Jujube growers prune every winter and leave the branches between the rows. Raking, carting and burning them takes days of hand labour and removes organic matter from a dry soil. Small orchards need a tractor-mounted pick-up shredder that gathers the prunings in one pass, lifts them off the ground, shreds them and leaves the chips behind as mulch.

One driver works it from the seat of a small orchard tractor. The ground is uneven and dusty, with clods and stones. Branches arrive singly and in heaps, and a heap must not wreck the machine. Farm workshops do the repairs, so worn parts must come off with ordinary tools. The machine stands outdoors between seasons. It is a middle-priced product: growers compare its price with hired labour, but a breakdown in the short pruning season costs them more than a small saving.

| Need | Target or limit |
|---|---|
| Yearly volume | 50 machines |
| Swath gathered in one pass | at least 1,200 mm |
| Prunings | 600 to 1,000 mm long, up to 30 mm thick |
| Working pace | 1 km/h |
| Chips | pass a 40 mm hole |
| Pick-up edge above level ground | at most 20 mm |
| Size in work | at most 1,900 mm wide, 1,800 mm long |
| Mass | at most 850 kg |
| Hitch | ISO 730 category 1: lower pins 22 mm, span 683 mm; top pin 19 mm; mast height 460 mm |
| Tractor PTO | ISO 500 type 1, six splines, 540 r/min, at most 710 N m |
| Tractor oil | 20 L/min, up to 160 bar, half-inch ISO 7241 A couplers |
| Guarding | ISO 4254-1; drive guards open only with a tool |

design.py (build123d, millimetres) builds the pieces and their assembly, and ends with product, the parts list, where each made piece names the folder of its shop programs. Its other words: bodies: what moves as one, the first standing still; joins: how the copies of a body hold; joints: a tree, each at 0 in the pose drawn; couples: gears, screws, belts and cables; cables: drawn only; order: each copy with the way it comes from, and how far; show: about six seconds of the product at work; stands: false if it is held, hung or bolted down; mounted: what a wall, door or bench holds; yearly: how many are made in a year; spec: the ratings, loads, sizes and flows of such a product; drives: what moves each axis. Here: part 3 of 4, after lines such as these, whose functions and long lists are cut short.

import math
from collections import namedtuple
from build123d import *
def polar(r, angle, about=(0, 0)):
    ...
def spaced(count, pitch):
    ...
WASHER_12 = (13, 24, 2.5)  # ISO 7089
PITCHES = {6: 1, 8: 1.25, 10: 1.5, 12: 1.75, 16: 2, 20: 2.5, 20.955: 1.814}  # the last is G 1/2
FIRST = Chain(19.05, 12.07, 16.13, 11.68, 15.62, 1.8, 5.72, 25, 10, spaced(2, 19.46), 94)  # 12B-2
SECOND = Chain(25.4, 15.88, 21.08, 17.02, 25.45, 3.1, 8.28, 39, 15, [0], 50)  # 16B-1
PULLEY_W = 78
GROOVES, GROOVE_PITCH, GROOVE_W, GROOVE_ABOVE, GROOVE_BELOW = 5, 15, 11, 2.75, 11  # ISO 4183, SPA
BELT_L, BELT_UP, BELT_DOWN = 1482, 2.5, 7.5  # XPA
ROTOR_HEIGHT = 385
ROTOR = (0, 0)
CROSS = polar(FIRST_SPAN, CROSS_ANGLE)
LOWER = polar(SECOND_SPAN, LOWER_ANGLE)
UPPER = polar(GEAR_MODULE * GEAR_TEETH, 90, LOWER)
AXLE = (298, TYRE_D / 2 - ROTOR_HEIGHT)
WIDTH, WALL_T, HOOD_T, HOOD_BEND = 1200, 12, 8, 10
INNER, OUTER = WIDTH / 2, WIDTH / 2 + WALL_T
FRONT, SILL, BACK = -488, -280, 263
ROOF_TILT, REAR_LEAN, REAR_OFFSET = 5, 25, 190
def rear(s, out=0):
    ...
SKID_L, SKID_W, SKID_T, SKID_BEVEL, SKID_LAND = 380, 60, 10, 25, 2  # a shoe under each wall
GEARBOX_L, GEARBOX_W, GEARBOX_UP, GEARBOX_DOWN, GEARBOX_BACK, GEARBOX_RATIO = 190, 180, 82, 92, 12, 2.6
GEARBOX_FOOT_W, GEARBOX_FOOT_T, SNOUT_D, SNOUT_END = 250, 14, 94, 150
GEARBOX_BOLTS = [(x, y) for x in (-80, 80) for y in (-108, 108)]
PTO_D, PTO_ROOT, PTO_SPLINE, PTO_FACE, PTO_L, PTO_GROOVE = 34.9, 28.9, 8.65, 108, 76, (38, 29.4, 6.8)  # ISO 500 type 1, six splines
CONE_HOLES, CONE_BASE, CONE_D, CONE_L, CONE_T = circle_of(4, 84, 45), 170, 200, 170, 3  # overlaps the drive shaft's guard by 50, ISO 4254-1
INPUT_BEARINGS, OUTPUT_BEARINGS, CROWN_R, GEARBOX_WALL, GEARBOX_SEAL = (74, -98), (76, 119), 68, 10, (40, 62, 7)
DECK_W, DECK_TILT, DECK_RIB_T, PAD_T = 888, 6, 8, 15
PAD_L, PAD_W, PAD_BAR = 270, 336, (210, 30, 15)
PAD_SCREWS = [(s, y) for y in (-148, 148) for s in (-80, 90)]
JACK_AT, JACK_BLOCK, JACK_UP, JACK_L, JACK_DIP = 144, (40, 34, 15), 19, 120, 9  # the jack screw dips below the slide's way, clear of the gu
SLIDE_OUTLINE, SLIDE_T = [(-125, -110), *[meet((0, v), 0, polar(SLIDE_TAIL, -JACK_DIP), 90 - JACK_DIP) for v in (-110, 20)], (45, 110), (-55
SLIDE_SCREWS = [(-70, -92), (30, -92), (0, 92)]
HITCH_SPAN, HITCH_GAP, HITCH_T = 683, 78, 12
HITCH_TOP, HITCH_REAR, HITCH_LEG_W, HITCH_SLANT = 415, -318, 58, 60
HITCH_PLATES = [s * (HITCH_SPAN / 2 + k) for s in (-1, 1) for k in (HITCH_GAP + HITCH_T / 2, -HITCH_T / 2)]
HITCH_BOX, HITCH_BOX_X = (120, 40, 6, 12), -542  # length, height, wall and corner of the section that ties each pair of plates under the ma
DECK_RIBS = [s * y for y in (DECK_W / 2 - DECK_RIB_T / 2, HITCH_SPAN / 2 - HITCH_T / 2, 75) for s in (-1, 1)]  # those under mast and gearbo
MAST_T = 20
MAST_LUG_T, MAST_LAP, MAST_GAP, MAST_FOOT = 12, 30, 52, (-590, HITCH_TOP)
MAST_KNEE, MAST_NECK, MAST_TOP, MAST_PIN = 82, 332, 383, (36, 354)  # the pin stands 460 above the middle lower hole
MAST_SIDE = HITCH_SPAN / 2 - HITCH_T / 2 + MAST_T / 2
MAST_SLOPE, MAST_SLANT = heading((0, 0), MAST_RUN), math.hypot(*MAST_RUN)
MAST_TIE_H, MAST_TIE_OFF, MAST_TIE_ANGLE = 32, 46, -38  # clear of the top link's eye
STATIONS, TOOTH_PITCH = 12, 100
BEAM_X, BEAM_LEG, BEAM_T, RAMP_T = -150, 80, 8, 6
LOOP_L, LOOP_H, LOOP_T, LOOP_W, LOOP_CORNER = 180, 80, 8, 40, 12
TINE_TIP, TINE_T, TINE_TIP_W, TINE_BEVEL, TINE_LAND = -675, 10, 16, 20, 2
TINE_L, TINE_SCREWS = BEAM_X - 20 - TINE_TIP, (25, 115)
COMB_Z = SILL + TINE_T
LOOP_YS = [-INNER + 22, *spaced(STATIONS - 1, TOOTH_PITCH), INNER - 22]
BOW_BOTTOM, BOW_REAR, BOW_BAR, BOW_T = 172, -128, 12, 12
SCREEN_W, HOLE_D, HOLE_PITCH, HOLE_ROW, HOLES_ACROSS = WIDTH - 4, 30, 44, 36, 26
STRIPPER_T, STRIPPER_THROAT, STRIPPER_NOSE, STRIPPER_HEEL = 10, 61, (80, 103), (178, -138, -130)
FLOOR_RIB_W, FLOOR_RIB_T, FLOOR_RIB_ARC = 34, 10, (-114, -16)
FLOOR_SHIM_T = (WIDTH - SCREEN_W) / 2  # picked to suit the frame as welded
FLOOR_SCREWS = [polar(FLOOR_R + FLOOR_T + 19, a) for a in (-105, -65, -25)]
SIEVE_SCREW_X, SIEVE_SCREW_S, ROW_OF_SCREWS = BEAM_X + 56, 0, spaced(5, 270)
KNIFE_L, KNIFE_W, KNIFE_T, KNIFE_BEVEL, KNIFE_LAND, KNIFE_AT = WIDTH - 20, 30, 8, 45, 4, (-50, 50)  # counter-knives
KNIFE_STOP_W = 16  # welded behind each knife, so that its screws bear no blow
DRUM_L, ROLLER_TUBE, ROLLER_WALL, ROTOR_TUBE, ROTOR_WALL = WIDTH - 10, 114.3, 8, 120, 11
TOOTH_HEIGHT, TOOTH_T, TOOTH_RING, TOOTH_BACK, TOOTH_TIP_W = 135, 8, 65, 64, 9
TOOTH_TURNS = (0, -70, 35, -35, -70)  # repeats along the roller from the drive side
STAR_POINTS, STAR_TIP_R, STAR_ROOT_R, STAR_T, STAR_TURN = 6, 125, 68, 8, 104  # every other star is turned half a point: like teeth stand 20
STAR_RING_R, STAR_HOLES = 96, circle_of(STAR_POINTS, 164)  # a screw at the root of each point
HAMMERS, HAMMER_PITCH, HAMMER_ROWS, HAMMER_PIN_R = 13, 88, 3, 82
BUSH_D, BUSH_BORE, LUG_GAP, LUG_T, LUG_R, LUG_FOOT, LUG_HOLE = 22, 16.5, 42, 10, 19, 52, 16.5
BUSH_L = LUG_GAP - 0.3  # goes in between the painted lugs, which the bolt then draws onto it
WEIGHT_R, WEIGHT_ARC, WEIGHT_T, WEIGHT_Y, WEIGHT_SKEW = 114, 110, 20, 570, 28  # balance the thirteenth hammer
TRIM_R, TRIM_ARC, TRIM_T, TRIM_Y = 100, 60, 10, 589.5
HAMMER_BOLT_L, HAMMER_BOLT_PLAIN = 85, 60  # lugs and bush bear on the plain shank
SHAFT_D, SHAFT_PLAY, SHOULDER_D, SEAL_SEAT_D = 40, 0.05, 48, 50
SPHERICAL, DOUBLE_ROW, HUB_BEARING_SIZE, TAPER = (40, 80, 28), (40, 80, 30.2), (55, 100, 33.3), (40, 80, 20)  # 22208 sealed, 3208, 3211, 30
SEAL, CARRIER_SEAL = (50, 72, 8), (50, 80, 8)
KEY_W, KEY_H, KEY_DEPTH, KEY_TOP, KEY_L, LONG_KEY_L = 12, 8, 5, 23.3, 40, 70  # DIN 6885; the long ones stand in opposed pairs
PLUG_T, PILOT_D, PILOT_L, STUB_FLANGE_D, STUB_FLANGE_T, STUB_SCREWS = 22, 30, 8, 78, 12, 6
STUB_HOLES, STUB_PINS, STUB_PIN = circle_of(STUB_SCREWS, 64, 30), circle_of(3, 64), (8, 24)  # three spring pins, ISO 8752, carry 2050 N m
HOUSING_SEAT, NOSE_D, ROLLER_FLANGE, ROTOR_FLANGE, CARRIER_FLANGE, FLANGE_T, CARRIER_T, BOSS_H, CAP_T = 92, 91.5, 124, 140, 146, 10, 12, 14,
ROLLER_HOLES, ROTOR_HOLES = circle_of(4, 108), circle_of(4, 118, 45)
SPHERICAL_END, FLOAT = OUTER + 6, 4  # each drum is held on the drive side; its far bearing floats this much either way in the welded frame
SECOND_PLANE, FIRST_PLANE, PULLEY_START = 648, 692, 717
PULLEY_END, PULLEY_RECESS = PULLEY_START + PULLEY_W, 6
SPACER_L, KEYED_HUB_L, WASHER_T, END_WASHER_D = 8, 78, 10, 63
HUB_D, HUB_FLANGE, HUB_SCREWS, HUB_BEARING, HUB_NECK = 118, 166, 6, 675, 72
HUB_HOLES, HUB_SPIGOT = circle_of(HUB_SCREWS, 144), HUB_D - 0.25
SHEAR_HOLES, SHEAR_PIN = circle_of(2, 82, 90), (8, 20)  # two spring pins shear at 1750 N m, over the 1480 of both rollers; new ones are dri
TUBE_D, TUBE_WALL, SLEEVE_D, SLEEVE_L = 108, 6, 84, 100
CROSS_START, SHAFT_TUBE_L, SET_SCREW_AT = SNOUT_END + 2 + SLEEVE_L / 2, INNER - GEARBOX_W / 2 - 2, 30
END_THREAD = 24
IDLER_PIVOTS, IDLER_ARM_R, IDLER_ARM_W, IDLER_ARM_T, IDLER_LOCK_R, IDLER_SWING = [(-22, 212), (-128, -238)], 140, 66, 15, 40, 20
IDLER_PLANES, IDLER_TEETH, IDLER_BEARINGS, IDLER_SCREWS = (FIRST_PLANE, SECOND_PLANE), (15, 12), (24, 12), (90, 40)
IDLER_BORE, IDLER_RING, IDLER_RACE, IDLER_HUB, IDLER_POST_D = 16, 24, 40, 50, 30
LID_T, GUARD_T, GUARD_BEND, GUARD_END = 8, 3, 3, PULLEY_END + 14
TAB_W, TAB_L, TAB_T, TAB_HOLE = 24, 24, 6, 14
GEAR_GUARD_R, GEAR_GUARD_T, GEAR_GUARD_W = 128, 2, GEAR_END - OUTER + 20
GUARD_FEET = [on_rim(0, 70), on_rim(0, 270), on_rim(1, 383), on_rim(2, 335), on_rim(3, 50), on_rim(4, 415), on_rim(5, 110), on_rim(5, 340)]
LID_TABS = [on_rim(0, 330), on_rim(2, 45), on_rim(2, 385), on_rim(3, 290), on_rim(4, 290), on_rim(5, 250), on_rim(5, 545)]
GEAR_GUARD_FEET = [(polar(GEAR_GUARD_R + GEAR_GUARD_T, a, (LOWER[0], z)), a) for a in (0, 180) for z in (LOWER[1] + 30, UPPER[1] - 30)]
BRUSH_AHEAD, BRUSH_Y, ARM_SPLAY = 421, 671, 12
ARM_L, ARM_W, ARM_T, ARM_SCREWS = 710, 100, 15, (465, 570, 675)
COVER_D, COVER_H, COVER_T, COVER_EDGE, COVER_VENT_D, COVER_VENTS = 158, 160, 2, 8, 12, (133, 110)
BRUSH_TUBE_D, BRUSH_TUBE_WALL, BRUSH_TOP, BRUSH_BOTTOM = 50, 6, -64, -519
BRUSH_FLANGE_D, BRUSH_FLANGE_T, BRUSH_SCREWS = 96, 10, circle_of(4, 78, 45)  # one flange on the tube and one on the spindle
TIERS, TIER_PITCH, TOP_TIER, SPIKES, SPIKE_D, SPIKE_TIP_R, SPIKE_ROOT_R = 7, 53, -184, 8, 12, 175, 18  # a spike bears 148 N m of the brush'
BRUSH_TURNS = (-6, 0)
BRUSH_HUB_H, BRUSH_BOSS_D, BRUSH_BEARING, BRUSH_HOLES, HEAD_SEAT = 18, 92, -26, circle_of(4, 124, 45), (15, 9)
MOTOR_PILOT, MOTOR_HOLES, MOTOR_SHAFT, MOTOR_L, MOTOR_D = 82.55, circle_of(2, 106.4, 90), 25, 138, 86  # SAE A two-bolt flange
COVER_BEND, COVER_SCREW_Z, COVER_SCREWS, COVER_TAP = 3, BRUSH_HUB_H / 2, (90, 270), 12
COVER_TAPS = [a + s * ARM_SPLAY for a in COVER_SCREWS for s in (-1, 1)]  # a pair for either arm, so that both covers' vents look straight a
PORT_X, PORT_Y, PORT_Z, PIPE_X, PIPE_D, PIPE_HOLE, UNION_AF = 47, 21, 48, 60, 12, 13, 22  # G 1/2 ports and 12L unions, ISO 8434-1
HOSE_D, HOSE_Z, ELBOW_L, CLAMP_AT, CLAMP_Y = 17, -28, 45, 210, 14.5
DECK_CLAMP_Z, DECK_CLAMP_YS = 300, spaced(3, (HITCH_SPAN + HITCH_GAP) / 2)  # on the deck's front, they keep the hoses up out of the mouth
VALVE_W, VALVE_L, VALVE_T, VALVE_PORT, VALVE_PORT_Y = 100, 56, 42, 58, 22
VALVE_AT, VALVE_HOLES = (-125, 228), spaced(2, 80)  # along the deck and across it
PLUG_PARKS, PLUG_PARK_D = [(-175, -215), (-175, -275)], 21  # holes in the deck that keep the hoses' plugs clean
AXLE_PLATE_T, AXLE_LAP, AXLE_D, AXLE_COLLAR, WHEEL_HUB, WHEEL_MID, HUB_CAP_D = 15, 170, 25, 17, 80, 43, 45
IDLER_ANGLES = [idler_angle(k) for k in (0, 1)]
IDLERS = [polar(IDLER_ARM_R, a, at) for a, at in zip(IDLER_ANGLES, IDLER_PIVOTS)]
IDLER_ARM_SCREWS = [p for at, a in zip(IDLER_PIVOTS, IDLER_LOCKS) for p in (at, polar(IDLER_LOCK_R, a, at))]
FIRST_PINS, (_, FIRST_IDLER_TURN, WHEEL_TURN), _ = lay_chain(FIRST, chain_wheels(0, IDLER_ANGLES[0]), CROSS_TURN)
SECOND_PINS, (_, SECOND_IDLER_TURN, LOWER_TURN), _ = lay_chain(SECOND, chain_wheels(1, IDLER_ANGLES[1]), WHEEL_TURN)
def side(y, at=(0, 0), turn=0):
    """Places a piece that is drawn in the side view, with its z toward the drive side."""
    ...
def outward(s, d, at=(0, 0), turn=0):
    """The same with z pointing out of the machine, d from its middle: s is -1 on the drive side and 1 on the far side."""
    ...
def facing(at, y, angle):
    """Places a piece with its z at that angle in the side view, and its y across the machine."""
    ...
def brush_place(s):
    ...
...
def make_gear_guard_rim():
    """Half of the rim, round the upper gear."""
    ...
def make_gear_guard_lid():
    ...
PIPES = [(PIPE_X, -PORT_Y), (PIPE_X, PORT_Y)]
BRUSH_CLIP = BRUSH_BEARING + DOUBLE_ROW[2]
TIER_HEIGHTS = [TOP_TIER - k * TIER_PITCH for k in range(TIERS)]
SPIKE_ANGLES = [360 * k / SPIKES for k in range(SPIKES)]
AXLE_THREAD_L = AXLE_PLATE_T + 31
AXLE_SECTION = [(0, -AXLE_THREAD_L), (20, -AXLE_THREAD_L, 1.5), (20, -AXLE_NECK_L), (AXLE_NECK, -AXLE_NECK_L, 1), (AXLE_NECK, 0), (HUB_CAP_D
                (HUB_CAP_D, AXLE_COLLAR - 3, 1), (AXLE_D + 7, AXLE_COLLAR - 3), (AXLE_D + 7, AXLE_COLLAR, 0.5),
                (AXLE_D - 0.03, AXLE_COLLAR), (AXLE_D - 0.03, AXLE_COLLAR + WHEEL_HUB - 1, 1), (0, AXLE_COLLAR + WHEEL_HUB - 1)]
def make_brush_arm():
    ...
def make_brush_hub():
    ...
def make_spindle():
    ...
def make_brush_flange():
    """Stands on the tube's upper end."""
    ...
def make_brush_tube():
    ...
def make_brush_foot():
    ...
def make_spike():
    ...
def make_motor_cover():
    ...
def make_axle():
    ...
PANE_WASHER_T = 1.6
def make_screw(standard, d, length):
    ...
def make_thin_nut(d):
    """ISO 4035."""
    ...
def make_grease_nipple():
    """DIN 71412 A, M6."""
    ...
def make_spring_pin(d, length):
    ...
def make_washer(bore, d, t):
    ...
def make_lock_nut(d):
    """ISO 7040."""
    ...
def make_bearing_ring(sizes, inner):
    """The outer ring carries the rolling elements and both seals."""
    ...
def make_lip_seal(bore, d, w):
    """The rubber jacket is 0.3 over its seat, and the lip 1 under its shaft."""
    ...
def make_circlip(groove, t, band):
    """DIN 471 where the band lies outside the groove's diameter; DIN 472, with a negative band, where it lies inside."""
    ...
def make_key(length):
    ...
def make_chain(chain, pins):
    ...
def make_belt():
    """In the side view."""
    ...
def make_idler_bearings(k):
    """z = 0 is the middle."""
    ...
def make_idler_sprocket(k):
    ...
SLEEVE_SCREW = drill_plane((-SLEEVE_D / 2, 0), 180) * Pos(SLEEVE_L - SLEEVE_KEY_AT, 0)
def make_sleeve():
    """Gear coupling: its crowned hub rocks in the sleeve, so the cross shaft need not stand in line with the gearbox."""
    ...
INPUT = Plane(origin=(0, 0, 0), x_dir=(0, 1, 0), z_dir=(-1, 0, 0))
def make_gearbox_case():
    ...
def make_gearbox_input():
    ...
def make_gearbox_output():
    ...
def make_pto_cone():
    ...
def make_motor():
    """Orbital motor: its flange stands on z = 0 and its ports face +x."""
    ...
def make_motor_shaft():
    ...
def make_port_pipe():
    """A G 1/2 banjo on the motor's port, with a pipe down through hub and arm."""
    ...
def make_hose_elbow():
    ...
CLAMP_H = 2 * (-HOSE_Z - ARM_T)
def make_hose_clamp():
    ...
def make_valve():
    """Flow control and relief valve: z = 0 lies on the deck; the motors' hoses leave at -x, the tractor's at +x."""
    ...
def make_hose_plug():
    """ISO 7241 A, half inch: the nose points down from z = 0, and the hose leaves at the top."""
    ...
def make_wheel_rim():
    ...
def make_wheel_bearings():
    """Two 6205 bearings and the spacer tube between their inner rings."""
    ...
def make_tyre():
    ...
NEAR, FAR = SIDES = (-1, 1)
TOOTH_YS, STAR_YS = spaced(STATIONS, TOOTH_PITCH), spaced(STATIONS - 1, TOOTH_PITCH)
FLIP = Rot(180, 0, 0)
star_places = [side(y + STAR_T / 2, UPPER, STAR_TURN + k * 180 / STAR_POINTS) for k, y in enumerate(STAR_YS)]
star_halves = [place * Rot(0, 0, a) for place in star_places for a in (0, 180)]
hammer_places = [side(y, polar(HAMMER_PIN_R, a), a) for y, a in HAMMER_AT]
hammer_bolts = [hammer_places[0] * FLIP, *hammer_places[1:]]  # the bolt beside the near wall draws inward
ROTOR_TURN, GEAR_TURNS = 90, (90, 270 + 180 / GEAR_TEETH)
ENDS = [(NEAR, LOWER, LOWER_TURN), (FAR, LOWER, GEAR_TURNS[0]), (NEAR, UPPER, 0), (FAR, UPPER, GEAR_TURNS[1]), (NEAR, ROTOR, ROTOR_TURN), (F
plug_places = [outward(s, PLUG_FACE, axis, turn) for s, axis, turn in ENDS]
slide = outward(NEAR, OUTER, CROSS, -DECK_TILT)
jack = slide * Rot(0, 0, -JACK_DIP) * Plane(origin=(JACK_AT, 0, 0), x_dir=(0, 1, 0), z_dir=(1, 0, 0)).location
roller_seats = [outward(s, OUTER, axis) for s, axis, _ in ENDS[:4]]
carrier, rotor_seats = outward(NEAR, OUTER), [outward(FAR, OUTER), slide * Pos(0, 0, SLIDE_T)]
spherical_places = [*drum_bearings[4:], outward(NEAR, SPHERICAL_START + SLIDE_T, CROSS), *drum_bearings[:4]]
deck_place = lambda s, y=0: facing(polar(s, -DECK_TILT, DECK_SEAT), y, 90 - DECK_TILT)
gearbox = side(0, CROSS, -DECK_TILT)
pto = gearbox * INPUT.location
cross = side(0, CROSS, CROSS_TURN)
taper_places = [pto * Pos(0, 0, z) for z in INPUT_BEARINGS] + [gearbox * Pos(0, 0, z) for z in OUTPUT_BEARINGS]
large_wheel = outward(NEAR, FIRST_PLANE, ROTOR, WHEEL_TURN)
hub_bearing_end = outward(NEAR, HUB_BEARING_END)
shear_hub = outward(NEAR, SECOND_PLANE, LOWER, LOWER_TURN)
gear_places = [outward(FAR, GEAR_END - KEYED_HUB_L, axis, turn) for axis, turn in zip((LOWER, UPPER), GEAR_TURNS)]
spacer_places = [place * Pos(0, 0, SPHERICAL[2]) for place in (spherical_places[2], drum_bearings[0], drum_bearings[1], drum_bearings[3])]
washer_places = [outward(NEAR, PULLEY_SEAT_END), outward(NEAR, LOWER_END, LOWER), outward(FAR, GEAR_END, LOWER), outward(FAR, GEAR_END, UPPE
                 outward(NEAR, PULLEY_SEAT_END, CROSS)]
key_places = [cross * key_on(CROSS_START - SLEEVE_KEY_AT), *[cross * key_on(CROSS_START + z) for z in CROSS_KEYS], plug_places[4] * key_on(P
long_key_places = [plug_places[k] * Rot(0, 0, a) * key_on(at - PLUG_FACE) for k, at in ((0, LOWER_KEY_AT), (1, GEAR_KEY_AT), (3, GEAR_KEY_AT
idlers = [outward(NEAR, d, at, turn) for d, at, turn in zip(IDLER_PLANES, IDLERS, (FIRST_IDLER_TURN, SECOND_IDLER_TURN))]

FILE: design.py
clamp_washers = [slide * Pos(*p, SLIDE_T) for p in SLIDE_SCREWS] + [outward(NEAR, OUTER + IDLER_ARM_T, at) for at in IDLER_ARM_SCREWS]
pad_washers = [deck_place(*p) * Pos(0, 0, PAD_T) for p in PAD_SCREWS]
mast = Pos(MAST_FOOT[0], 0, ROTOR_HEIGHT + MAST_FOOT[1]) * Rot(0, -ROOF_TILT, 0) * Plane(origin=(0, 0, 0), x_dir=(0, 1, 0), z_dir=(1, 0, 0)).location
mast_plate = lambda x: mast * Plane(origin=(x, 0, 0), x_dir=(0, 0, 1), z_dir=(-1, 0, 0)).location
mast_tie = mast_plate(0) * Plane(origin=(*polar(MAST_TIE_OFF, MAST_TIE_ANGLE, MAST_PIN), 0), x_dir=(*polar(1, MAST_TIE_ANGLE + 90), 0),
                                 z_dir=(*polar(1, MAST_TIE_ANGLE), 0)).location
mast_cheeks = [mast * Plane(origin=(s * MAST_SIDE, MAST_KNEE, 0), x_dir=(*polar(1, 90 + s * (90 - MAST_SLOPE)), 0), z_dir=(*polar(1, 270 - s * MAST_SLOPE), 0)).location
               for s in SIDES]
tine_screws = [facing((TINE_TIP + TINE_L - s, SILL), y, -90) for y in LOOP_YS for s in TINE_SCREWS]
floor_washers = [outward(-s, FLOOR_RIB_T + FLOOR_SHIM_T - INNER, at) for s in SIDES for at in FLOOR_SCREWS]
gearbox_washers = [deck_place(*p) * Pos(0, 0, PAD_T + GEARBOX_FOOT_T) for p in GEARBOX_BOLTS]
arms = [brush_place(s) for s in SIDES]
covers = [arm * Rot(0, 0, s * ARM_SPLAY) for arm, s in zip(arms, SIDES)]
brushes = [cover * Rot(0, 0, turn) for cover, turn in zip(covers, BRUSH_TURNS)]
brush_clips = [arm * Pos(0, 0, BRUSH_CLIP) for arm in arms]
axles = [outward(s, OUTER + AXLE_PLATE_T, AXLE) for s in SIDES]
wheels = [axle * Pos(0, 0, AXLE_COLLAR) for axle in axles]
pane_washers = [outward(NEAR, GUARD_END + LID_T, at) for at in tab_holes(LID_TABS)]
gear_rims = [side(OUTER + GEAR_GUARD_W, UPPER), side(OUTER + GEAR_GUARD_W, LOWER, 180)]
nipple_seats = [rim * NIPPLE_SEAT for rim in gear_rims]
valve = deck_place(*VALVE_AT)
hose_clamps = [arm * Pos(CLAMP_AT, 0, -ARM_T) * FLIP for arm in arms] + [facing((FRONT, DECK_CLAMP_Z), y, 180) * Rot(0, 0, 90) for y in DECK_CLAMP_YS]
radial = lambda r, a, z: drill_plane(polar(r, a), a).location * Pos(z, 0)

if __name__ == "__main__":
    copies = lambda piece, places: [place * piece for place in places]
    assembly = Compound(children=[
        side(0) * make_hood(),  # Hood-1
        side(-INNER) * make_near_wall(),  # Near wall-1
        side(OUTER) * make_far_wall(),  # Far wall-1
        side(0) * make_deck(),  # Deck-1
        *copies(make_deck_rib(), [side(y + DECK_RIB_T / 2) for y in DECK_RIBS]),  # Deck rib
        *copies(make_pad_bar(), [deck_place(PAD_BAR_AT, y) * Pos(0, 0, -HOOD_T - PAD_BAR[2]) for _, y in PAD_SCREWS[::2]]),  # Pad bar
        jack * make_jack_block(),  # Jack block-1
        *copies(make_skid(), [facing((FRONT, SILL), s * (INNER + SKID_W / 2), -90) * Rot(0, 0, 180) for s in SIDES]),  # Skid
        *copies(make_hitch_plate(), [side(y + HITCH_T / 2) for y in HITCH_PLATES]),  # Hitch plate

        *copies(make_hitch_box(), [side(s * (HITCH_SPAN + HITCH_GAP) / 2, (HITCH_BOX_X, HITCH_TOP - HITCH_BOX[1] / 2)) for s in SIDES]),  # Hitch box
        *copies(make_mast_foot(), [mast_plate(MAST_T - MAST_SIDE), mast_plate(MAST_SIDE)]),  # Mast foot
        mast_cheeks[0] * make_mast_cheek(),  # Mast cheek-1
        mast_cheeks[1] * make_far_mast_cheek(),  # Far mast cheek-1
        *copies(make_mast_lug(), [mast_plate(-MAST_GAP / 2), mast_plate(MAST_GAP / 2 + MAST_LUG_T)]),  # Mast lug
        mast_tie * make_mast_tie(),  # Mast tie-1
        *copies(make_stripper_bow(), [side(y + BOW_T / 2) for y in TOOTH_YS]),  # Stripper bow
        *copies(make_axle_plate(), [side(-OUTER), side(OUTER + AXLE_PLATE_T)]),  # Axle plate
        side(0, (BEAM_X, COMB_Z)) * make_comb_beam(),  # Comb beam-1
        side(0, (BEAM_X + (BEAM_LEG + BEAM_T) / 2, COMB_Z + (BEAM_LEG + BEAM_T) / 2), -45) * make_beam_ramp(),  # Beam ramp-1
        *copies(make_stripper_loop(), [side(y, (BEAM_X - LOOP_L / 2, COMB_Z + LOOP_H / 2)) for y in LOOP_YS]),  # Stripper loop
        *copies(make_stripper_plate(), [side(y + STRIPPER_T / 2) for y in LOOP_YS]),  # Stripper plate
        *copies(make_stripper_band(), [side(y) for y in LOOP_YS[1:-1]]),  # Stripper band
        *copies(make_end_band(), [side(y) for y in (LOOP_YS[0], LOOP_YS[-1])]),  # End band
        *copies(make_tine(), [facing((TINE_TIP, SILL), y, 90) for y in LOOP_YS]),  # Tine
        *copies(make_screw("ISO10642", 10, 30), tine_screws),  # Tine screw
        *copies(make_lock_nut(10), [place * FLIP * Pos(0, 0, TINE_T + LOOP_T) for place in tine_screws]),  # Tine nut
        side(0) * make_floor(),  # Floor-1
        *copies(make_floor_rib(), [side(FLOOR_RIB_T - SCREEN_W / 2), side(SCREEN_W / 2)]),  # Floor rib
        *copies(make_floor_shim(), [side(-SCREEN_W / 2), side(INNER)]),  # Floor shim
        *copies(make_washer(10.5, 20, 2), floor_washers),  # Floor washer
        *copies(make_screw("ISO4017", 10, 25), [place * Pos(0, 0, 2) for place in floor_washers]),  # Floor screw
        side(0) * make_sieve(),  # Sieve-1
        *copies(make_screw("ISO4017", 8, 16), [facing(at, y, a) for at, a, d, ys in SIEVE_HOLES[-2:] for y in ys]),  # Sieve screw
        *copies(make_counter_knife(), [facing(rear(s, -HOOD_T - KNIFE_T), 0, REAR_LEAN) for s in KNIFE_AT]),  # Counter-knife
        *copies(make_knife_stop(), [side(0, rear(s - (KNIFE_W + KNIFE_STOP_W) / 2, -HOOD_T - KNIFE_T / 2), REAR_LEAN) for s in KNIFE_AT]),  # Knife stop
        *copies(make_screw("ISO4017", 8, 16), [facing(rear(s), y, REAR_LEAN) for s in KNIFE_AT for y in ROW_OF_SCREWS]),  # Knife screw

        *copies(make_roller_tube(), [side(DRUM_L / 2, LOWER), side(DRUM_L / 2, UPPER)]),  # Roller tube
        *copies(make_tooth_plate(), [side(y + TOOTH_T / 2, LOWER, TOOTH_TURNS[k % len(TOOTH_TURNS)]) for k, y in enumerate(TOOTH_YS)]),  # Tooth plate
        *copies(make_star_ring(), [place * Pos(0, 0, -STAR_T) for place in star_places]),  # Star ring
        *copies(make_star(), star_halves),  # Star
        *copies(make_screw("ISO4017", 10, 30), [place * Pos(*p, STAR_T) for place in star_places for p in STAR_HOLES]),  # Star screw
        *copies(make_lock_nut(10), [place * Pos(*p, -STAR_T) * FLIP for place in star_places for p in STAR_HOLES]),  # Star nut
        side(DRUM_L / 2) * make_rotor_tube(),  # Rotor tube-1
        *copies(make_hammer_lug(), [place * Pos(0, 0, z) for place in hammer_places for z in (LUG_GAP / 2, -LUG_GAP / 2 - LUG_T)]),  # Hammer lug
        *copies(make_balance_weight(), [side(s * WEIGHT_Y + WEIGHT_T / 2, ROTOR, 270 - s * WEIGHT_SKEW) for s in SIDES]),  # Balance weight
        *copies(make_trim_weight(), [side(s * TRIM_Y + TRIM_T / 2, ROTOR, a) for s in SIDES for a in (0, 180)]),  # Trim weight
        *copies(make_hammer(), hammer_places),  # Hammer
        *copies(make_hammer_bush(), [place * Pos(0, 0, -BUSH_L / 2) for place in hammer_places]),  # Hammer bush
        *copies(make_screw("ISO4017", 16, HAMMER_BOLT_L), [place * Pos(0, 0, LUG_GAP / 2 + LUG_T) for place in hammer_bolts]),  # Hammer bolt
        *copies(make_lock_nut(16), [place * FLIP * Pos(0, 0, LUG_GAP / 2 + LUG_T) for place in hammer_bolts]),  # Hammer nut
        *copies(make_drum_plug(), plug_places),  # Drum plug
        plug_places[0] * make_sprocket_stub(),  # Sprocket stub-1
        *copies(make_gear_stub(), plug_places[1:4:2]),  # Gear stub
        plug_places[2] * make_idle_stub(),  # Idle stub-1
        plug_places[4] * make_pulley_stub(),  # Pulley stub-1
        plug_places[5] * make_rotor_stub(),  # Rotor stub-1
        *copies(make_screw("ISO4762", 8, 30), [place * Pos(*p, STUB_FLANGE_T) for place in plug_places for p in STUB_HOLES]),  # Stub screw
        *copies(make_spring_pin(*STUB_PIN), [place * Pos(*p, STUB_FLANGE_T) for place in plug_places for p in STUB_PINS]),  # Stub pin
        *copies(make_roller_housing(), roller_seats),  # Roller housing
        *copies(make_screw("ISO7380", 8, 20), [place * Pos(*p, FLANGE_T) for place in roller_seats for p in ROLLER_HOLES]),  # Roller housing screw
        roller_seats[2] * Pos(0, 0, BOSS_H) * make_roller_cap(),  # Roller cap-1
        carrier * make_wheel_carrier(),  # Wheel carrier-1
        *copies(make_screw("ISO10642", 10, 25), [carrier * Pos(*p, CARRIER_T) for p in ROTOR_HOLES]),  # Carrier screw
        *copies(make_rotor_housing(), rotor_seats),  # Rotor housing
        *copies(make_screw("ISO4017", 10, 20), [rotor_seats[1] * Pos(*p, FLANGE_T) for p in ROTOR_HOLES]),  # Rotor housing screw
        rotor_seats[0] * Pos(0, 0, FLANGE_T) * make_rotor_cap(),  # Rotor cap-1
        *copies(make_screw("ISO4017", 10, 40), [rotor_seats[0] * Pos(*p, FLANGE_T + CAP_T) for p in ROTOR_HOLES]),  # Rotor cap screw
        *copies(make_bearing_ring(SPHERICAL, False), spherical_places),  # Roller bearing outer
        *copies(make_bearing_ring(SPHERICAL, True), spherical_places),  # Roller bearing inner
        outward(NEAR, CARRIER_START) * make_lip_seal(*CARRIER_SEAL),  # Carrier seal-1
        *copies(make_lip_seal(*SEAL), [outward(s, SEAL_START, axis) for s, axis, _ in (*ENDS[:4], ENDS[5])]),  # Drum seal
        *copies(make_circlip(83.5, 2.5, -5.4), [outward(NEAR, SPHERICAL_START - 2.5), outward(NEAR, CROSS_BEARING_END, CROSS), *brush_clips,
                                                *[outward(NEAR, SPHERICAL_END, axis) for axis in (LOWER, UPPER)]]),  # Circlip 80
        *copies(make_circlip(37.5, 1.75, 3.8), [outward(NEAR, SPHERICAL_END, UPPER), outward(FAR, SPHERICAL_END + FLOAT), *brush_clips]),  # Circlip 40

        deck_place(0) * make_gearbox_pad(),  # Gearbox pad-1
        slide * make_bearing_slide(),  # Bearing slide-1
        *copies(make_washer(*WASHER_12), clamp_washers + pad_washers),  # Clamp washer
        *copies(make_screw("ISO4017", 12, 30), [place * Pos(0, 0, WASHER_12[2]) for place in clamp_washers]),  # Slide screw
        *copies(make_screw("ISO4017", 12, 40), [place * Pos(0, 0, WASHER_12[2]) for place in pad_washers]),  # Pad screw
        jack * Pos(0, JACK_UP, ROTOR_FLANGE / 2 + JACK_L - JACK_AT) * make_screw("ISO4017", 12, JACK_L),  # Jack screw-1
        jack * Pos(0, JACK_UP, JACK_BLOCK[2]) * make_thin_nut(12),  # Jack nut-1
        gearbox * make_gearbox_case(),  # Gearbox case-1
        pto * make_gearbox_input(),  # Gearbox input-1
        cross * make_gearbox_output(),  # Gearbox output-1
        *copies(make_bearing_ring(TAPER, False), taper_places),  # Gearbox bearing cup
        *copies(make_bearing_ring(TAPER, True), taper_places),  # Gearbox bearing cone
        *copies(make_lip_seal(*GEARBOX_SEAL), [pto * Pos(0, 0, PTO_FACE) * FLIP, gearbox * Pos(0, 0, SNOUT_END) * FLIP]),  # Gearbox seal
        *copies(make_washer(*WASHER_12), gearbox_washers),  # Gearbox washer
        *copies(make_screw("ISO4017", 12, 30), [place * Pos(0, 0, WASHER_12[2]) for place in gearbox_washers]),  # Gearbox screw
        pto * Pos(0, 0, PTO_FACE) * make_pto_cone(),  # PTO cone-1
        *copies(make_screw("ISO7380", 6, 12), [pto * Pos(*p, PTO_FACE + CONE_T) for p in CONE_HOLES]),  # Cone screw
        cross * Pos(0, 0, CROSS_START - SLEEVE_L / 2) * make_sleeve(),  # Sleeve-1
        cross * radial((SHAFT_D - SHAFT_PLAY) / 2 + 10, 180, CROSS_START + SLEEVE_KEY_AT) * make_screw("ISO4026", 8, 10),  # Sleeve screw-1
        cross * Pos(0, 0, CROSS_START) * make_cross_shaft(),  # Cross shaft-1
        gearbox * Pos(0, 0, GEARBOX_W / 2) * make_shaft_tube(),  # Shaft tube-1
        gearbox * radial(SNOUT_D / 2 + 10, 0, GEARBOX_W / 2 + SET_SCREW_AT) * make_screw("ISO4026", 8, 10),  # Tube screw-1
        *copies(make_key(KEY_L), key_places),  # Key
        *copies(make_key(LONG_KEY_L), long_key_places),  # Long key
        cross * Pos(0, 0, FIRST_PLANE) * make_cross_pinion(),  # Cross pinion-1
        cross * Pos(0, 0, PULLEY_END) * make_top_pulley(),  # Top pulley-1
        outward(NEAR, PULLEY_END, ROTOR, ROTOR_TURN) * make_rotor_pulley(),  # Rotor pulley-1
        outward(NEAR, SPHERICAL_END) * make_long_spacer(),  # Long spacer-1
        *copies(make_short_spacer(), spacer_places),  # Short spacer
        outward(NEAR, HUB_BEARING) * make_bearing_ring(HUB_BEARING_SIZE, False),  # Hub bearing outer-1
        outward(NEAR, HUB_BEARING) * make_bearing_ring(HUB_BEARING_SIZE, True),  # Hub bearing inner-1
        hub_bearing_end * make_circlip(103.5, 3, -6),  # Circlip 100-1
        hub_bearing_end * make_circlip(52, 2, 5),  # Circlip 55-1
        large_wheel * make_chain_wheel_hub(),  # Chain wheel hub-1
        large_wheel * Pos(0, 0, HUB_WEB) * make_outer_wheel_plate(),  # Outer wheel plate-1
        large_wheel * Pos(0, 0, -HUB_WEB - FIRST.tooth) * make_inner_wheel_plate(),  # Inner wheel plate-1
        *copies(make_screw("ISO10642", 8, 30), [large_wheel * Pos(*p, HUB_WEB + FIRST.tooth) for p in HUB_HOLES]),  # Chain wheel screw
        shear_hub * make_shear_hub(),  # Shear hub-1
        shear_hub * Pos(0, 0, -SECOND.tooth / 2) * make_roller_sprocket(),  # Roller sprocket-1
        shear_hub * Pos(0, 0, -SECOND.tooth / 2 - 2) * make_circlip(57, 2, 5),  # Circlip 60-1
        *copies(make_spring_pin(*SHEAR_PIN), [shear_hub * Pos(*p, SHEAR_FACE) for p in SHEAR_HOLES]),  # Shear pin
        *copies(make_gear(), gear_places),  # Gear
        *copies(make_end_washer(), washer_places[:4]),  # End washer
        washer_places[4] * make_end_washer(),  # Cross shaft cap-1
        *copies(make_screw("ISO10642", 10, 30), [place * Pos(0, 0, WASHER_T) for place in washer_places + [wheel * Pos(0, 0, WHEEL_HUB) for wheel in wheels]]),  # End screw
        outward(NEAR, FIRST_PLANE) * make_chain(FIRST, FIRST_PINS),  # First chain-1
        outward(NEAR, SECOND_PLANE) * make_chain(SECOND, SECOND_PINS),  # Second chain-1
        *copies(make_belt(), [outward(NEAR, PULLEY_END - PULLEY_W / 2 + z) for z in spaced(GROOVES, GROOVE_PITCH)]),  # Belt
        *copies(make_idler_arm(), [outward(NEAR, OUTER, at, a) for at, a in zip(IDLER_PIVOTS, IDLER_ANGLES)]),  # Idler arm
        outward(NEAR, OUTER + IDLER_ARM_T, IDLERS[0]) * make_long_idler_post(),  # Long idler post-1
        outward(NEAR, OUTER + IDLER_ARM_T, IDLERS[1]) * make_short_idler_post(),  # Short idler post-1
        idlers[0] * make_idler_bearings(0),  # Wide idler bearings-1
        idlers[0] * make_idler_sprocket(0),  # Wide idler sprocket-1
        idlers[1] * make_idler_bearings(1),  # Narrow idler bearings-1
        idlers[1] * make_idler_sprocket(1),  # Narrow idler sprocket-1
        idlers[0] * Pos(0, 0, IDLER_BEARINGS[0] / 2) * make_screw("ISO4017", IDLER_BORE, IDLER_SCREWS[0]),  # Wide idler bolt-1
        idlers[1] * Pos(0, 0, IDLER_BEARINGS[1] / 2) * make_screw("ISO4017", IDLER_BORE, IDLER_SCREWS[1]),  # Narrow idler bolt-1

        side(-OUTER) * make_guard_hoop(),  # Guard hoop-1
        side(-OUTER) * make_guard_tray(),  # Guard tray-1
        *copies(make_guard_foot(), [outward(NEAR, OUTER, *foot) for foot in GUARD_FEET] + [outward(FAR, OUTER, *foot) for foot in GEAR_GUARD_FEET]),  # Guard foot
        *copies(make_screw("ISO4762", 6, 16), [outward(NEAR, OUTER + TAB_T, at) for at in tab_holes(GUARD_FEET)]),  # Guard screw
        *copies(make_lid_tab(), [outward(NEAR, GUARD_END - TAB_T, *tab) for tab in LID_TABS] + [seat * Pos(-TAB_HOLE, 0) for seat in nipple_seats]),  # Lid tab
        side(-GUARD_END) * make_guard_lid(),  # Guard lid-1
        *copies(make_washer(6.4, 18, PANE_WASHER_T), pane_washers),  # Pane washer
        *copies(make_screw("ISO7380", 6, 16), [place * Pos(0, 0, PANE_WASHER_T) for place in pane_washers]),  # Lid screw
        *copies(make_gear_guard_rim(), gear_rims),  # Gear guard rim
        outward(FAR, OUTER + GEAR_GUARD_W, (LOWER[0], (LOWER[1] + UPPER[1]) / 2)) * make_gear_guard_lid(),  # Gear guard lid-1
        *copies(make_screw("ISO4762", 6, 16), [outward(FAR, OUTER + TAB_T, at) for at in tab_holes(GEAR_GUARD_FEET)]),  # Gear guard screw
        *copies(make_grease_nipple(), [seat * Pos(0, 0, TAB_T) for seat in nipple_seats]),  # Grease nipple

        *copies(make_brush_arm(), [arm * Pos(0, 0, -ARM_T) for arm in arms]),  # Brush arm
        *copies(make_screw("ISO10642", 12, 40), [arm * Pos(x, 0) for arm in arms for x in ARM_SCREWS]),  # Arm screw
        *copies(make_lock_nut(12), [arm * FLIP * Pos(x, 0, ARM_T + HOOD_T) for arm in arms for x in ARM_SCREWS]),  # Arm nut
        *copies(make_brush_hub(), arms),  # Brush hub
        *copies(make_screw("ISO4762", 8, 20), [arm * Pos(*p, BRUSH_HUB_H - HEAD_SEAT[1]) for arm in arms for p in BRUSH_HOLES]),  # Hub screw
        *copies(make_bearing_ring(DOUBLE_ROW, False), [arm * Pos(0, 0, BRUSH_BEARING) for arm in arms]),  # Brush bearing outer
        *copies(make_bearing_ring(DOUBLE_ROW, True), [arm * Pos(0, 0, BRUSH_BEARING) for arm in arms]),  # Brush bearing inner
        *copies(make_spindle(), brushes),  # Spindle
        *copies(make_brush_tube(), [brush * Pos(0, 0, BRUSH_BOTTOM) for brush in brushes]),  # Brush tube
        *copies(make_brush_flange(), [brush * Pos(0, 0, BRUSH_TOP) for brush in brushes]),  # Brush flange
        *copies(make_screw("ISO4017", 8, 20), [brush * Pos(*p, BRUSH_TOP) * FLIP for brush in brushes for p in BRUSH_SCREWS]),  # Brush screw
        *copies(make_brush_foot(), [brush * Pos(0, 0, BRUSH_BOTTOM) for brush in brushes]),  # Brush foot
        *copies(make_spike(), [brush * radial(SPIKE_ROOT_R, a, z) for brush in brushes for a in SPIKE_ANGLES for z in TIER_HEIGHTS]),  # Spike
        *copies(make_motor(), [arm * Pos(0, 0, BRUSH_HUB_H) for arm in arms]),  # Motor
        *copies(make_motor_shaft(), [brush * Pos(0, 0, BRUSH_HUB_H) for brush in brushes]),  # Motor shaft
        *copies(make_screw("ISO4762", 12, 30), [arm * Pos(*p, BRUSH_HUB_H + 14) for arm in arms for p in MOTOR_HOLES]),  # Motor screw
        *copies(make_port_pipe(), [arm * Pos(PORT_X, y, BRUSH_HUB_H + PORT_Z) for arm in arms for _, y in PIPES]),  # Port pipe
        *copies(make_hose_elbow(), [arm * Pos(*p, HOSE_Z) for arm in arms for p in PIPES]),  # Hose elbow
        *copies(make_hose_clamp(), hose_clamps),  # Hose clamp
        *copies(make_screw("ISO4017", 8, 35), [place * Pos(0, 0, CLAMP_H) for place in hose_clamps]),  # Clamp screw
        *copies(make_motor_cover(), covers),  # Motor cover
        *copies(make_screw("ISO7380", 6, 10), [cover * radial(COVER_D / 2, a, COVER_SCREW_Z) for cover in covers for a in COVER_SCREWS]),  # Cover screw
        valve * make_valve(),  # Valve-1
        *copies(make_screw("ISO4762", 8, 50), [valve * Pos(0, y, VALVE_T) for y in VALVE_HOLES]),  # Valve screw
        *copies(make_hose_plug(), [deck_place(*p) for p in PLUG_PARKS]),  # Hose plug

        *copies(make_axle(), axles),  # Axle
        *copies(make_washer(21, 37, 3), [axle * FLIP * Pos(0, 0, AXLE_PLATE_T) for axle in axles]),  # Axle washer
        *copies(make_lock_nut(20), [axle * FLIP * Pos(0, 0, AXLE_PLATE_T + 3) for axle in axles]),  # Axle nut
        *copies(make_wheel_bearings(), wheels),  # Wheel bearings
        *copies(make_wheel_rim(), wheels),  # Wheel rim
        *copies(make_tyre(), wheels),  # Tyre
        *copies(make_hub_cap(), [wheel * Pos(0, 0, WHEEL_HUB) for wheel in wheels]),  # Hub cap
    ])


# ---- The product
def named(name, first, last=None):
    """named("Pin", 3) is Pin-1 to Pin-3, and named("Pin", 4, 6) is Pin-4 to Pin-6."""
    return [f"{name}-{k}" for k in (range(first, last + 1) if last else range(1, first + 1))]


def made(name, material, finish, *threads):
    return {name: {"folder": name.lower().replace(" ", "_").replace("-", "_"), "material": material, "finish": finish,
                   **({"threads": [t for group in threads for t in group]} if threads else {})}}


def bought(name, what, material=None, finish=None, grams=None, **more):
    return {name: {"bought": what, **{k: v for k, v in (("material", material), ("finish", finish), ("grams", grams)) if v}, **more}}


def tapped(d, faces, depth, male=False):
    """Threads that start on these faces and run into the metal."""
    return [{"male": male, "d": d, "pitch": PITCHES[d], "from": [*face.origin], "to": [*(face.origin - face.z_dir * depth)]}
            for face in map(lambda f: f if isinstance(f, Plane) else Plane(f), faces)]


def on_top(places, z):
    return [Pos(*p, z) for p in places]


def point(place, *at):
    return [round(v, 3) for v in (place * Pos(*at)).position]


def way(place, *to):
    return [round(v, 5) for v in (place * Pos(*to)).position - place.position]


def hinge(name, at, axis=(0, 1, 0), on="frame", **more):
    return {"name": name, "type": "hinge", "on": on, "moves": name, "at": point(at, 0, 0, 0), "axis": list(axis), **more}


def put(what, come_from, travel):
    return {"put": [what] if isinstance(what, str) else what, "from": list(come_from), "travel": travel}


def led(what, *legs):
    """legs: the way and the travel of each straight move, from its place outward."""
    return {"put": [what] if isinstance(what, str) else what, "path": [[travel * v for v in to] for to, travel in legs]}


def group(name, *steps):
    return {"group": name, "steps": list(steps)}


def toward(angle):
    """A direction in the side view."""
    return [round(polar(1, angle)[0], 5), 0, round(polar(1, angle)[1], 5)]


S235, S355, DC01, C45, ALLOY, WEAR, BEARING_STEEL = "mild steel S235", "structural steel S355", "steel DC01", "steel C45", "alloy steel 42CrMo4", "wear steel 450 HB", "bearing steel 100Cr6"
WHITE, GREY, DARK, TEAL, RED, ZINC, BLACK = "#f2f2f2 paint", "#cfcfcf paint", "#4a4a4a paint", "#7db8ba paint", "#c88282 paint", "zinc steel", "blackened steel"
GEARBOX = "bevel gearbox 1:2.6, 40 kW at 540 r/min, 1 3/8 in six-spline input with freewheel, 40 mm keyed output"
MOTOR = "orbital hydraulic motor 160 cm3, SAE A two-bolt flange, 25 mm keyed shaft, G1/2 ports, high-pressure shaft seal, cross-port relief valves set to 60 bar"
WHEEL = "pneumatic wheel 300 x 100 with two 6205-2RS bearings"
IDLER_NAMES = ("Wide idler", "Narrow idler")
IDLER_UNITS = [("idler sprocket 12B-2, 15 teeth, 16 bore, with two sealed ball bearings", 170, 650),
               ("idler sprocket 16B-1, 12 teeth, 16 bore, with a sealed ball bearing", 85, 650)]
stub_tap = lambda corners: tapped(10, on_top([(0, 0)], corners[-1][1]), END_THREAD)
wall_taps = lambda taps: [t for d, places in taps.items() for t in tapped(d, on_top(places, WALL_T), WALL_T)]

PIECES = {
    **made("Hood", S235, WHITE, tapped(8, [drill_plane(rear(SIEVE_SCREW_S), REAR_LEAN) * Pos(y, 0) for y in ROW_OF_SCREWS], HOOD_T)),
    **made("Near wall", S355, WHITE, wall_taps(NEAR_WALL_TAPS)), **made("Far wall", S355, WHITE, wall_taps(FAR_WALL_TAPS)),
    **made("Deck", S235, WHITE, tapped(8, DECK_TAPS, HOOD_T)),
    **made("Deck rib", S355, WHITE), **made("Gearbox pad", S355, WHITE, tapped(12, on_top(GEARBOX_BOLTS, PAD_T), PAD_T)), **made("Hitch plate", S355, WHITE),
    **made("Pad bar", S235, WHITE, tapped(12, on_top(PAD_BAR_HOLES, PAD_BAR[2]), PAD_BAR[2])), **made("Skid", S355, WHITE),
    **made("Bearing slide", S355, WHITE, tapped(10, on_top(ROTOR_HOLES, SLIDE_T), SLIDE_T)),
    **made("Jack block", S355, WHITE, tapped(12, on_top([(0, JACK_UP)], JACK_BLOCK[2]), JACK_BLOCK[2])),
    **made("Hitch box", S355, WHITE), **made("Mast foot", S355, WHITE), **made("Mast cheek", S355, WHITE), **made("Far mast cheek", S355, WHITE),
    **made("Mast lug", S355, WHITE), **made("Mast tie", S355, WHITE), **made("Stripper bow", S355, WHITE), **made("Axle plate", S355, WHITE),
    **made("Comb beam", S235, WHITE, tapped(8, [drill_plane((SIEVE_SCREW_X - BEAM_X, 0), -90) * Pos(y, 0) for y in ROW_OF_SCREWS], BEAM_T)),
    **made("Beam ramp", S235, WHITE), **made("Stripper loop", S355, WHITE), **made("Stripper plate", S355, WHITE), **made("Stripper band", S355, WHITE),
    **made("End band", S355, WHITE), **made("Knife stop", S235, WHITE),
    **made("Tine", WEAR, WHITE), **made("Floor", S235, DARK), **made("Floor rib", S355, DARK), **made("Floor shim", DC01, ZINC), **made("Sieve", S235, DARK),
    **made("Counter-knife", WEAR, DARK, tapped(8, on_top([(0, y) for y in ROW_OF_SCREWS], KNIFE_T), KNIFE_T)),
    **made("Roller tube", S355, WHITE), **made("Rotor tube", S355, WHITE), **made("Tooth plate", WEAR, WHITE), **made("Star", WEAR, WHITE), **made("Star ring", S355, WHITE),
    **made("Hammer lug", S355, WHITE), **made("Balance weight", S355, WHITE), **made("Trim weight", S355, WHITE),
    **made("Hammer", ALLOY, RED), **made("Hammer bush", C45, BLACK), **made("Drum plug", S355, WHITE, tapped(8, on_top(STUB_HOLES, 0), PLUG_T)),
    **made("Sprocket stub", ALLOY, BLACK, stub_tap(SPROCKET_STUB)), **made("Gear stub", ALLOY, BLACK, stub_tap(GEAR_STUB)), **made("Idle stub", ALLOY, BLACK),
    **made("Pulley stub", ALLOY, BLACK, stub_tap(PULLEY_STUB)), **made("Rotor stub", ALLOY, BLACK), **made("Cross shaft", ALLOY, BLACK, stub_tap(CROSS_SHAFT)),
    **made("Roller housing", S355, WHITE), **made("Roller cap", S355, WHITE), **made("Rotor housing", S355, WHITE), **made("Rotor cap", S355, WHITE),
    **made("Wheel carrier", S355, WHITE),
    **made("Shaft tube", S235, TEAL, tapped(8, [drill_plane((TUBE_D / 2, 0), 0) * Pos(SET_SCREW_AT, 0)], TUBE_WALL)),
    **made("Cross pinion", C45, BLACK), **made("Top pulley", C45, WHITE), **made("Rotor pulley", C45, WHITE), **made("Long spacer", S235, ZINC),
    **made("Short spacer", S235, ZINC),
    **made("Chain wheel hub", C45, BLACK), **made("Outer wheel plate", C45, WHITE),
    **made("Inner wheel plate", C45, WHITE, tapped(8, on_top(HUB_HOLES, FIRST.tooth), FIRST.tooth)),
    **made("Shear hub", C45, WHITE), **made("Roller sprocket", C45, WHITE), **made("Gear", C45, BLACK),
    **made("End washer", S235, WHITE), "Cross shaft cap": made("End washer", S235, TEAL)["End washer"],
    **made("Idler arm", S355, WHITE, tapped(IDLER_BORE, on_top([(IDLER_ARM_R, 0)], IDLER_ARM_T), IDLER_ARM_T)),
    **made("Long idler post", ALLOY, BLACK), **made("Short idler post", ALLOY, BLACK),
    **made("Guard lid", "PC", "clear"), **made("Guard hoop", DC01, WHITE), **made("Guard tray", DC01, WHITE),
    **made("Guard foot", S235, WHITE),
    **made("Lid tab", S235, WHITE, tapped(6, on_top([(TAB_HOLE, 0)], TAB_T), TAB_T)), **made("Gear guard rim", DC01, WHITE), **made("Gear guard lid", DC01, WHITE),
    **made("Brush arm", S355, WHITE, tapped(8, on_top([*BRUSH_HOLES, (CLAMP_AT, 0)], ARM_T), ARM_T)),
    **made("Brush hub", S355, WHITE, tapped(12, on_top(MOTOR_HOLES, BRUSH_HUB_H), BRUSH_HUB_H),
           tapped(6, [drill_plane(polar(COVER_D / 2 - COVER_T - 0.2, a), a) * Pos(COVER_SCREW_Z, 0) for a in COVER_TAPS], COVER_TAP - 0.2)),
    **made("Spindle", ALLOY, GREY, tapped(8, on_top(BRUSH_SCREWS, BRUSH_TOP + 2 * BRUSH_FLANGE_T), BRUSH_FLANGE_T)), **made("Brush flange", S355, GREY),
    **made("Brush tube", S355, GREY), **made("Brush foot", S235, GREY), **made("Spike", ALLOY, GREY), **made("Motor cover", DC01, WHITE),
    **made("Axle", C45, ZINC, stub_tap(AXLE_SECTION), tapped(20, [Pos(0, 0, -AXLE_PLATE_T)], AXLE_THREAD_L - AXLE_PLATE_T, True)), **made("Hub cap", S235, WHITE),

    **{name: {"bought": what, "finish": ZINC} for what, names in {
        "ISO10642 M8x30": ["Chain wheel screw"], "ISO10642 M10x25": ["Carrier screw"], "ISO10642 M10x30": ["Tine screw", "End screw"], "ISO10642 M12x40": ["Arm screw"],
        "ISO4017 M8x16": ["Sieve screw", "Knife screw"], "ISO4017 M8x20": ["Brush screw"], "ISO4017 M8x35": ["Clamp screw"], "ISO4017 M10x30": ["Star screw"], "ISO4017 M10x20": ["Rotor housing screw"],
        "ISO4017 M10x25": ["Floor screw"], "ISO4017 M10x40": ["Rotor cap screw"], "ISO4017 M12x30": ["Gearbox screw", "Slide screw"], "ISO4017 M12x40": ["Pad screw"],
        "ISO4017 M12x120": ["Jack screw"], "ISO4017 M16x40": ["Narrow idler bolt"], "ISO4017 M16x90": ["Wide idler bolt"],
        "ISO4762 M6x16": ["Gear guard screw", "Guard screw"], "ISO4762 M8x20": ["Hub screw"], "ISO4762 M8x30": ["Stub screw"],
        "ISO4762 M8x50": ["Valve screw"], "ISO4762 M12x30": ["Motor screw"], "ISO4026 M8x10": ["Tube screw", "Sleeve screw"],
        "ISO7380 M6x10": ["Cover screw"], "ISO7380 M6x12": ["Cone screw"], "ISO7380 M6x16": ["Lid screw"], "ISO7380 M8x20": ["Roller housing screw"],
        "ISO4035 M12": ["Jack nut"], "ISO7040 M10": ["Tine nut", "Star nut"], "ISO7040 M12": ["Arm nut"], "ISO7040 M16": ["Hammer nut"], "ISO7040 M20": ["Axle nut"],
        "ISO7089 M10": ["Floor washer"], "ISO7089 M12": ["Gearbox washer", "Clamp washer"], "ISO7089 M20": ["Axle washer"]}.items() for name in names},
    **bought("Hammer bolt", f"flail hammer bolt M16 x {HAMMER_BOLT_L}, hexagon head, plain shank {HAMMER_BOLT_PLAIN} long, class 10.9", ALLOY, ZINC, 168,
             threads=tapped(16, [Pos(0, 0, -HAMMER_BOLT_PLAIN)], HAMMER_BOLT_L - HAMMER_BOLT_PLAIN, True)),
    **{k: v for name, (what, inner, outer) in zip(IDLER_NAMES, IDLER_UNITS)
       for k, v in {**bought(f"{name} bearings", what, BEARING_STEEL, "steel", inner), **bought(f"{name} sprocket", what, C45, ZINC, outer)}.items()},
    **bought("Stub pin", "slotted spring pin ISO 8752 8 x 24, heavy duty, 42.76 kN", "spring steel", BLACK, 5.3),
    **bought("Shear pin", "slotted spring pin ISO 8752 8 x 20, heavy duty, 42.76 kN", "spring steel", BLACK, 4.4),
    **{k: v for name, what, outer, inner in (("Roller bearing", "sealed spherical roller bearing BS2-2208-2RS, 40 x 80 x 28", 400, 170),
                                             ("Brush bearing", "double-row angular contact ball bearing 3208-2RS, 40 x 80 x 30.2", 400, 180),
                                             ("Hub bearing", "double-row angular contact ball bearing 3211-2RS, 55 x 100 x 33.3", 630, 290))
       for part, grams in (("outer", outer), ("inner", inner)) for k, v in bought(f"{name} {part}", what, BEARING_STEEL, "steel", grams).items()},
    **bought("Pane washer", "large or penny washer ISO7093 M6, 18 x 1.6, zinc steel", S235, ZINC, 2.8),
    **bought("Drum seal", "rotary shaft seal 50 x 72 x 8, type AS, nbr", "rubber NBR", "black rubber", 22),
    **bought("Carrier seal", "rotary shaft seal 50 x 80 x 8, type AS, nbr", "rubber NBR", "black rubber", 28),
    **bought("Grease nipple", "straight cone-head lubricating nipple with an M6 thread", ZINC, ZINC, 3.1, threads=tapped(6, [Pos(0, 0, 0)], 5.5, True)),
    **bought("Circlip 80", "bore circlip DIN 472 80 x 2.5", "spring steel", BLACK, 22, flexible=True),
    **bought("Circlip 100", "bore circlip DIN 472 100 x 3", "spring steel", BLACK, 42, flexible=True),
    **bought("Circlip 40", "shaft circlip DIN 471 40 x 1.75", "spring steel", BLACK, 6, flexible=True),
    **bought("Circlip 55", "shaft circlip DIN 471 55 x 2", "spring steel", BLACK, 11, flexible=True),
    **bought("Circlip 60", "shaft circlip DIN 471 60 x 2", "spring steel", BLACK, 13, flexible=True),
    **bought("Sleeve", "flex-rigid gear coupling with a one-piece steel sleeve, 84 x 100, keyed bores of 40, 600 N m, 1 degree", C45, BLACK, 3200,
             threads=tapped(8, [SLEEVE_SCREW], (SLEEVE_D - SHAFT_D) / 2)),
    **bought("Key", "parallel key DIN6885 A 12 x 8 x 40", C45, "steel", 28), **bought("Long key", "parallel key DIN6885 A 12 x 8 x 70", C45, "steel", 50),
    **bought("Gearbox case", GEARBOX, "cast iron", TEAL, 21000, threads=tapped(6, [INPUT.offset(PTO_FACE) * Pos(*p) for p in CONE_HOLES], 12)),
    **bought("Gearbox input", GEARBOX, "case-hardening steel 16MnCr5", "steel", 4000), **bought("Gearbox output", GEARBOX, "case-hardening steel 16MnCr5", "steel", 1500),
    **bought("Gearbox bearing cup", GEARBOX, BEARING_STEEL, "steel", 290), **bought("Gearbox bearing cone", GEARBOX, BEARING_STEEL, "steel", 130),
    **bought("Gearbox seal", GEARBOX, "rubber NBR", "black rubber", 15),
    **bought("PTO cone", f"PTO guard cone {CONE_D} x {CONE_L}", "HDPE", "#f2f2f2 plastic", 340),
    **bought("First chain", f"O-ring roller chain 12B-2, duplex, {FIRST.links} pitches", "steel C45", "steel", 4300),
    **bought("Second chain", f"O-ring roller chain 16B-1, {SECOND.links} pitches", "steel C45", "steel", 3550),
    **bought("Belt", f"wedge belt XPA {BELT_L}, of a matched set", "rubber CR", "black rubber", 165),
    **bought("Motor", MOTOR, "cast iron", "#4a4a4a paint", 5500, threads=tapped(20.955, [Location((PORT_X, y, PORT_Z), (0, 90, 0)) for _, y in PIPES], 15)),
    **bought("Motor shaft", MOTOR, ALLOY, "steel", 700),
    **bought("Port pipe", "banjo fitting G1/2 with 12 mm standpipe", S235, ZINC, 190, threads=tapped(20.955, [Rot(0, 90, 0)], 12, True)),
    **bought("Hose elbow", "hose elbow 90 degrees, 12L to DN 10", S235, ZINC, 110),
    **bought("Hose clamp", "twin hose clamp DIN 3015-3, 17 mm", "PP", "#cfcfcf plastic", 40),
    **bought("Valve", "three-way flow control valve with relief, 40 L/min, set to 140 bar", "cast iron", "#cfcfcf paint", 2100),
    **bought("Hose plug", "quick coupler plug ISO 7241 A, half inch, on a DN 10 hose tail", S235, ZINC, 150),
    **bought("Wheel bearings", WHEEL, BEARING_STEEL, "steel", 420), **bought("Wheel rim", WHEEL, DC01, WHITE, 2900),
    **bought("Tyre", WHEEL, "rubber NR", "#555555 rubber", 2200),
}

BRUSH_NAMES, WHEEL_NAMES, PER_BRUSH = ("near brush", "far brush"), ("near wheel", "far wheel"), SPIKES * TIERS
at_end = lambda name, count, k: named(name, count * k + 1, count * (k + 1))
DRUM_ENDS = lambda k: at_end("Drum plug", 2, k) + at_end("Stub screw", 2 * STUB_SCREWS, k) + at_end("Stub pin", 2 * len(STUB_PINS), k)
BODIES = {
    "frame": ["Hood-1"],
    "pto": ["Gearbox input-1", *named("Gearbox bearing cone", 2)],
    "cross shaft": ["Cross shaft-1", "Gearbox output-1", *named("Gearbox bearing cone", 3, 4), "Sleeve-1", "Sleeve screw-1", *named("Key", 4), "Roller bearing inner-3",
                    "Short spacer-1", "Cross pinion-1", "Top pulley-1", "Cross shaft cap-1", "End screw-5"],
    "rotor": ["Rotor tube-1", *named("Hammer lug", 2 * HAMMERS), *named("Balance weight", 2), *named("Trim weight", 4), *DRUM_ENDS(2), "Pulley stub-1", "Rotor stub-1",
              *named("Roller bearing inner", 2), "Circlip 40-2", "Long spacer-1", "Key-5", "Rotor pulley-1", "End washer-1", "End screw-1",
              *[c for name in ("bush", "bolt", "nut") for c in named(f"Hammer {name}", HAMMERS)]],
    **{f"hammer {k}": [f"Hammer-{k}"] for k in range(1, HAMMERS + 1)},
    "chain wheel": ["Chain wheel hub-1", "Outer wheel plate-1", "Inner wheel plate-1", *named("Chain wheel screw", HUB_SCREWS), "Hub bearing outer-1", "Circlip 100-1"],
    "lower roller": ["Roller tube-1", *named("Tooth plate", STATIONS), *DRUM_ENDS(0), "Sprocket stub-1", "Gear stub-1", *named("Roller bearing inner", 4, 5),
                     *named("Short spacer", 2, 3), *named("Long key", 4), "Shear hub-1", "Roller sprocket-1", "Circlip 60-1", *named("Shear pin", 2), "Gear-1",
                     *named("End washer", 2, 3), *named("End screw", 2, 3)],
    "upper roller": ["Roller tube-2", *named("Star ring", STATIONS - 1), *named("Star", 2 * (STATIONS - 1)),
                     *named("Star screw", STAR_POINTS * (STATIONS - 1)), *named("Star nut", STAR_POINTS * (STATIONS - 1)), *DRUM_ENDS(1), "Idle stub-1", "Gear stub-2", *named("Roller bearing inner", 6, 7), "Circlip 40-1",
                     "Short spacer-4", *named("Long key", 5, 6), "Gear-2", "End washer-4", "End screw-4"],
    **{name.lower(): [f"{name} sprocket-1"] for name in IDLER_NAMES},
    **{name: [f"Spindle-{k}", f"Brush tube-{k}", f"Brush foot-{k}", *named("Spike", PER_BRUSH * (k - 1) + 1, PER_BRUSH * k), f"Brush flange-{k}", *at_end("Brush screw", 4, k - 1), f"Brush bearing inner-{k}",
              f"Circlip 40-{k + 2}", f"Motor shaft-{k}"] for k, name in enumerate(BRUSH_NAMES, 1)},
    **{name: [f"Wheel rim-{k}", f"Tyre-{k}"] for k, name in enumerate(WHEEL_NAMES, 1)},
}

WALLS = ["Near wall-1", "Far wall-1"]
STUBS = ["Sprocket stub-1", "Gear stub-1", "Idle stub-1", "Gear stub-2", "Pulley stub-1", "Rotor stub-1"]
BANDS = ["End band-1", *named("Stripper band", STATIONS - 1), "End band-2"]
welds = lambda firsts, seconds: [[a, b, "weld"] for a in firsts for b in seconds]  # MAG fillet welds; the drum plugs' stand on a filled groove
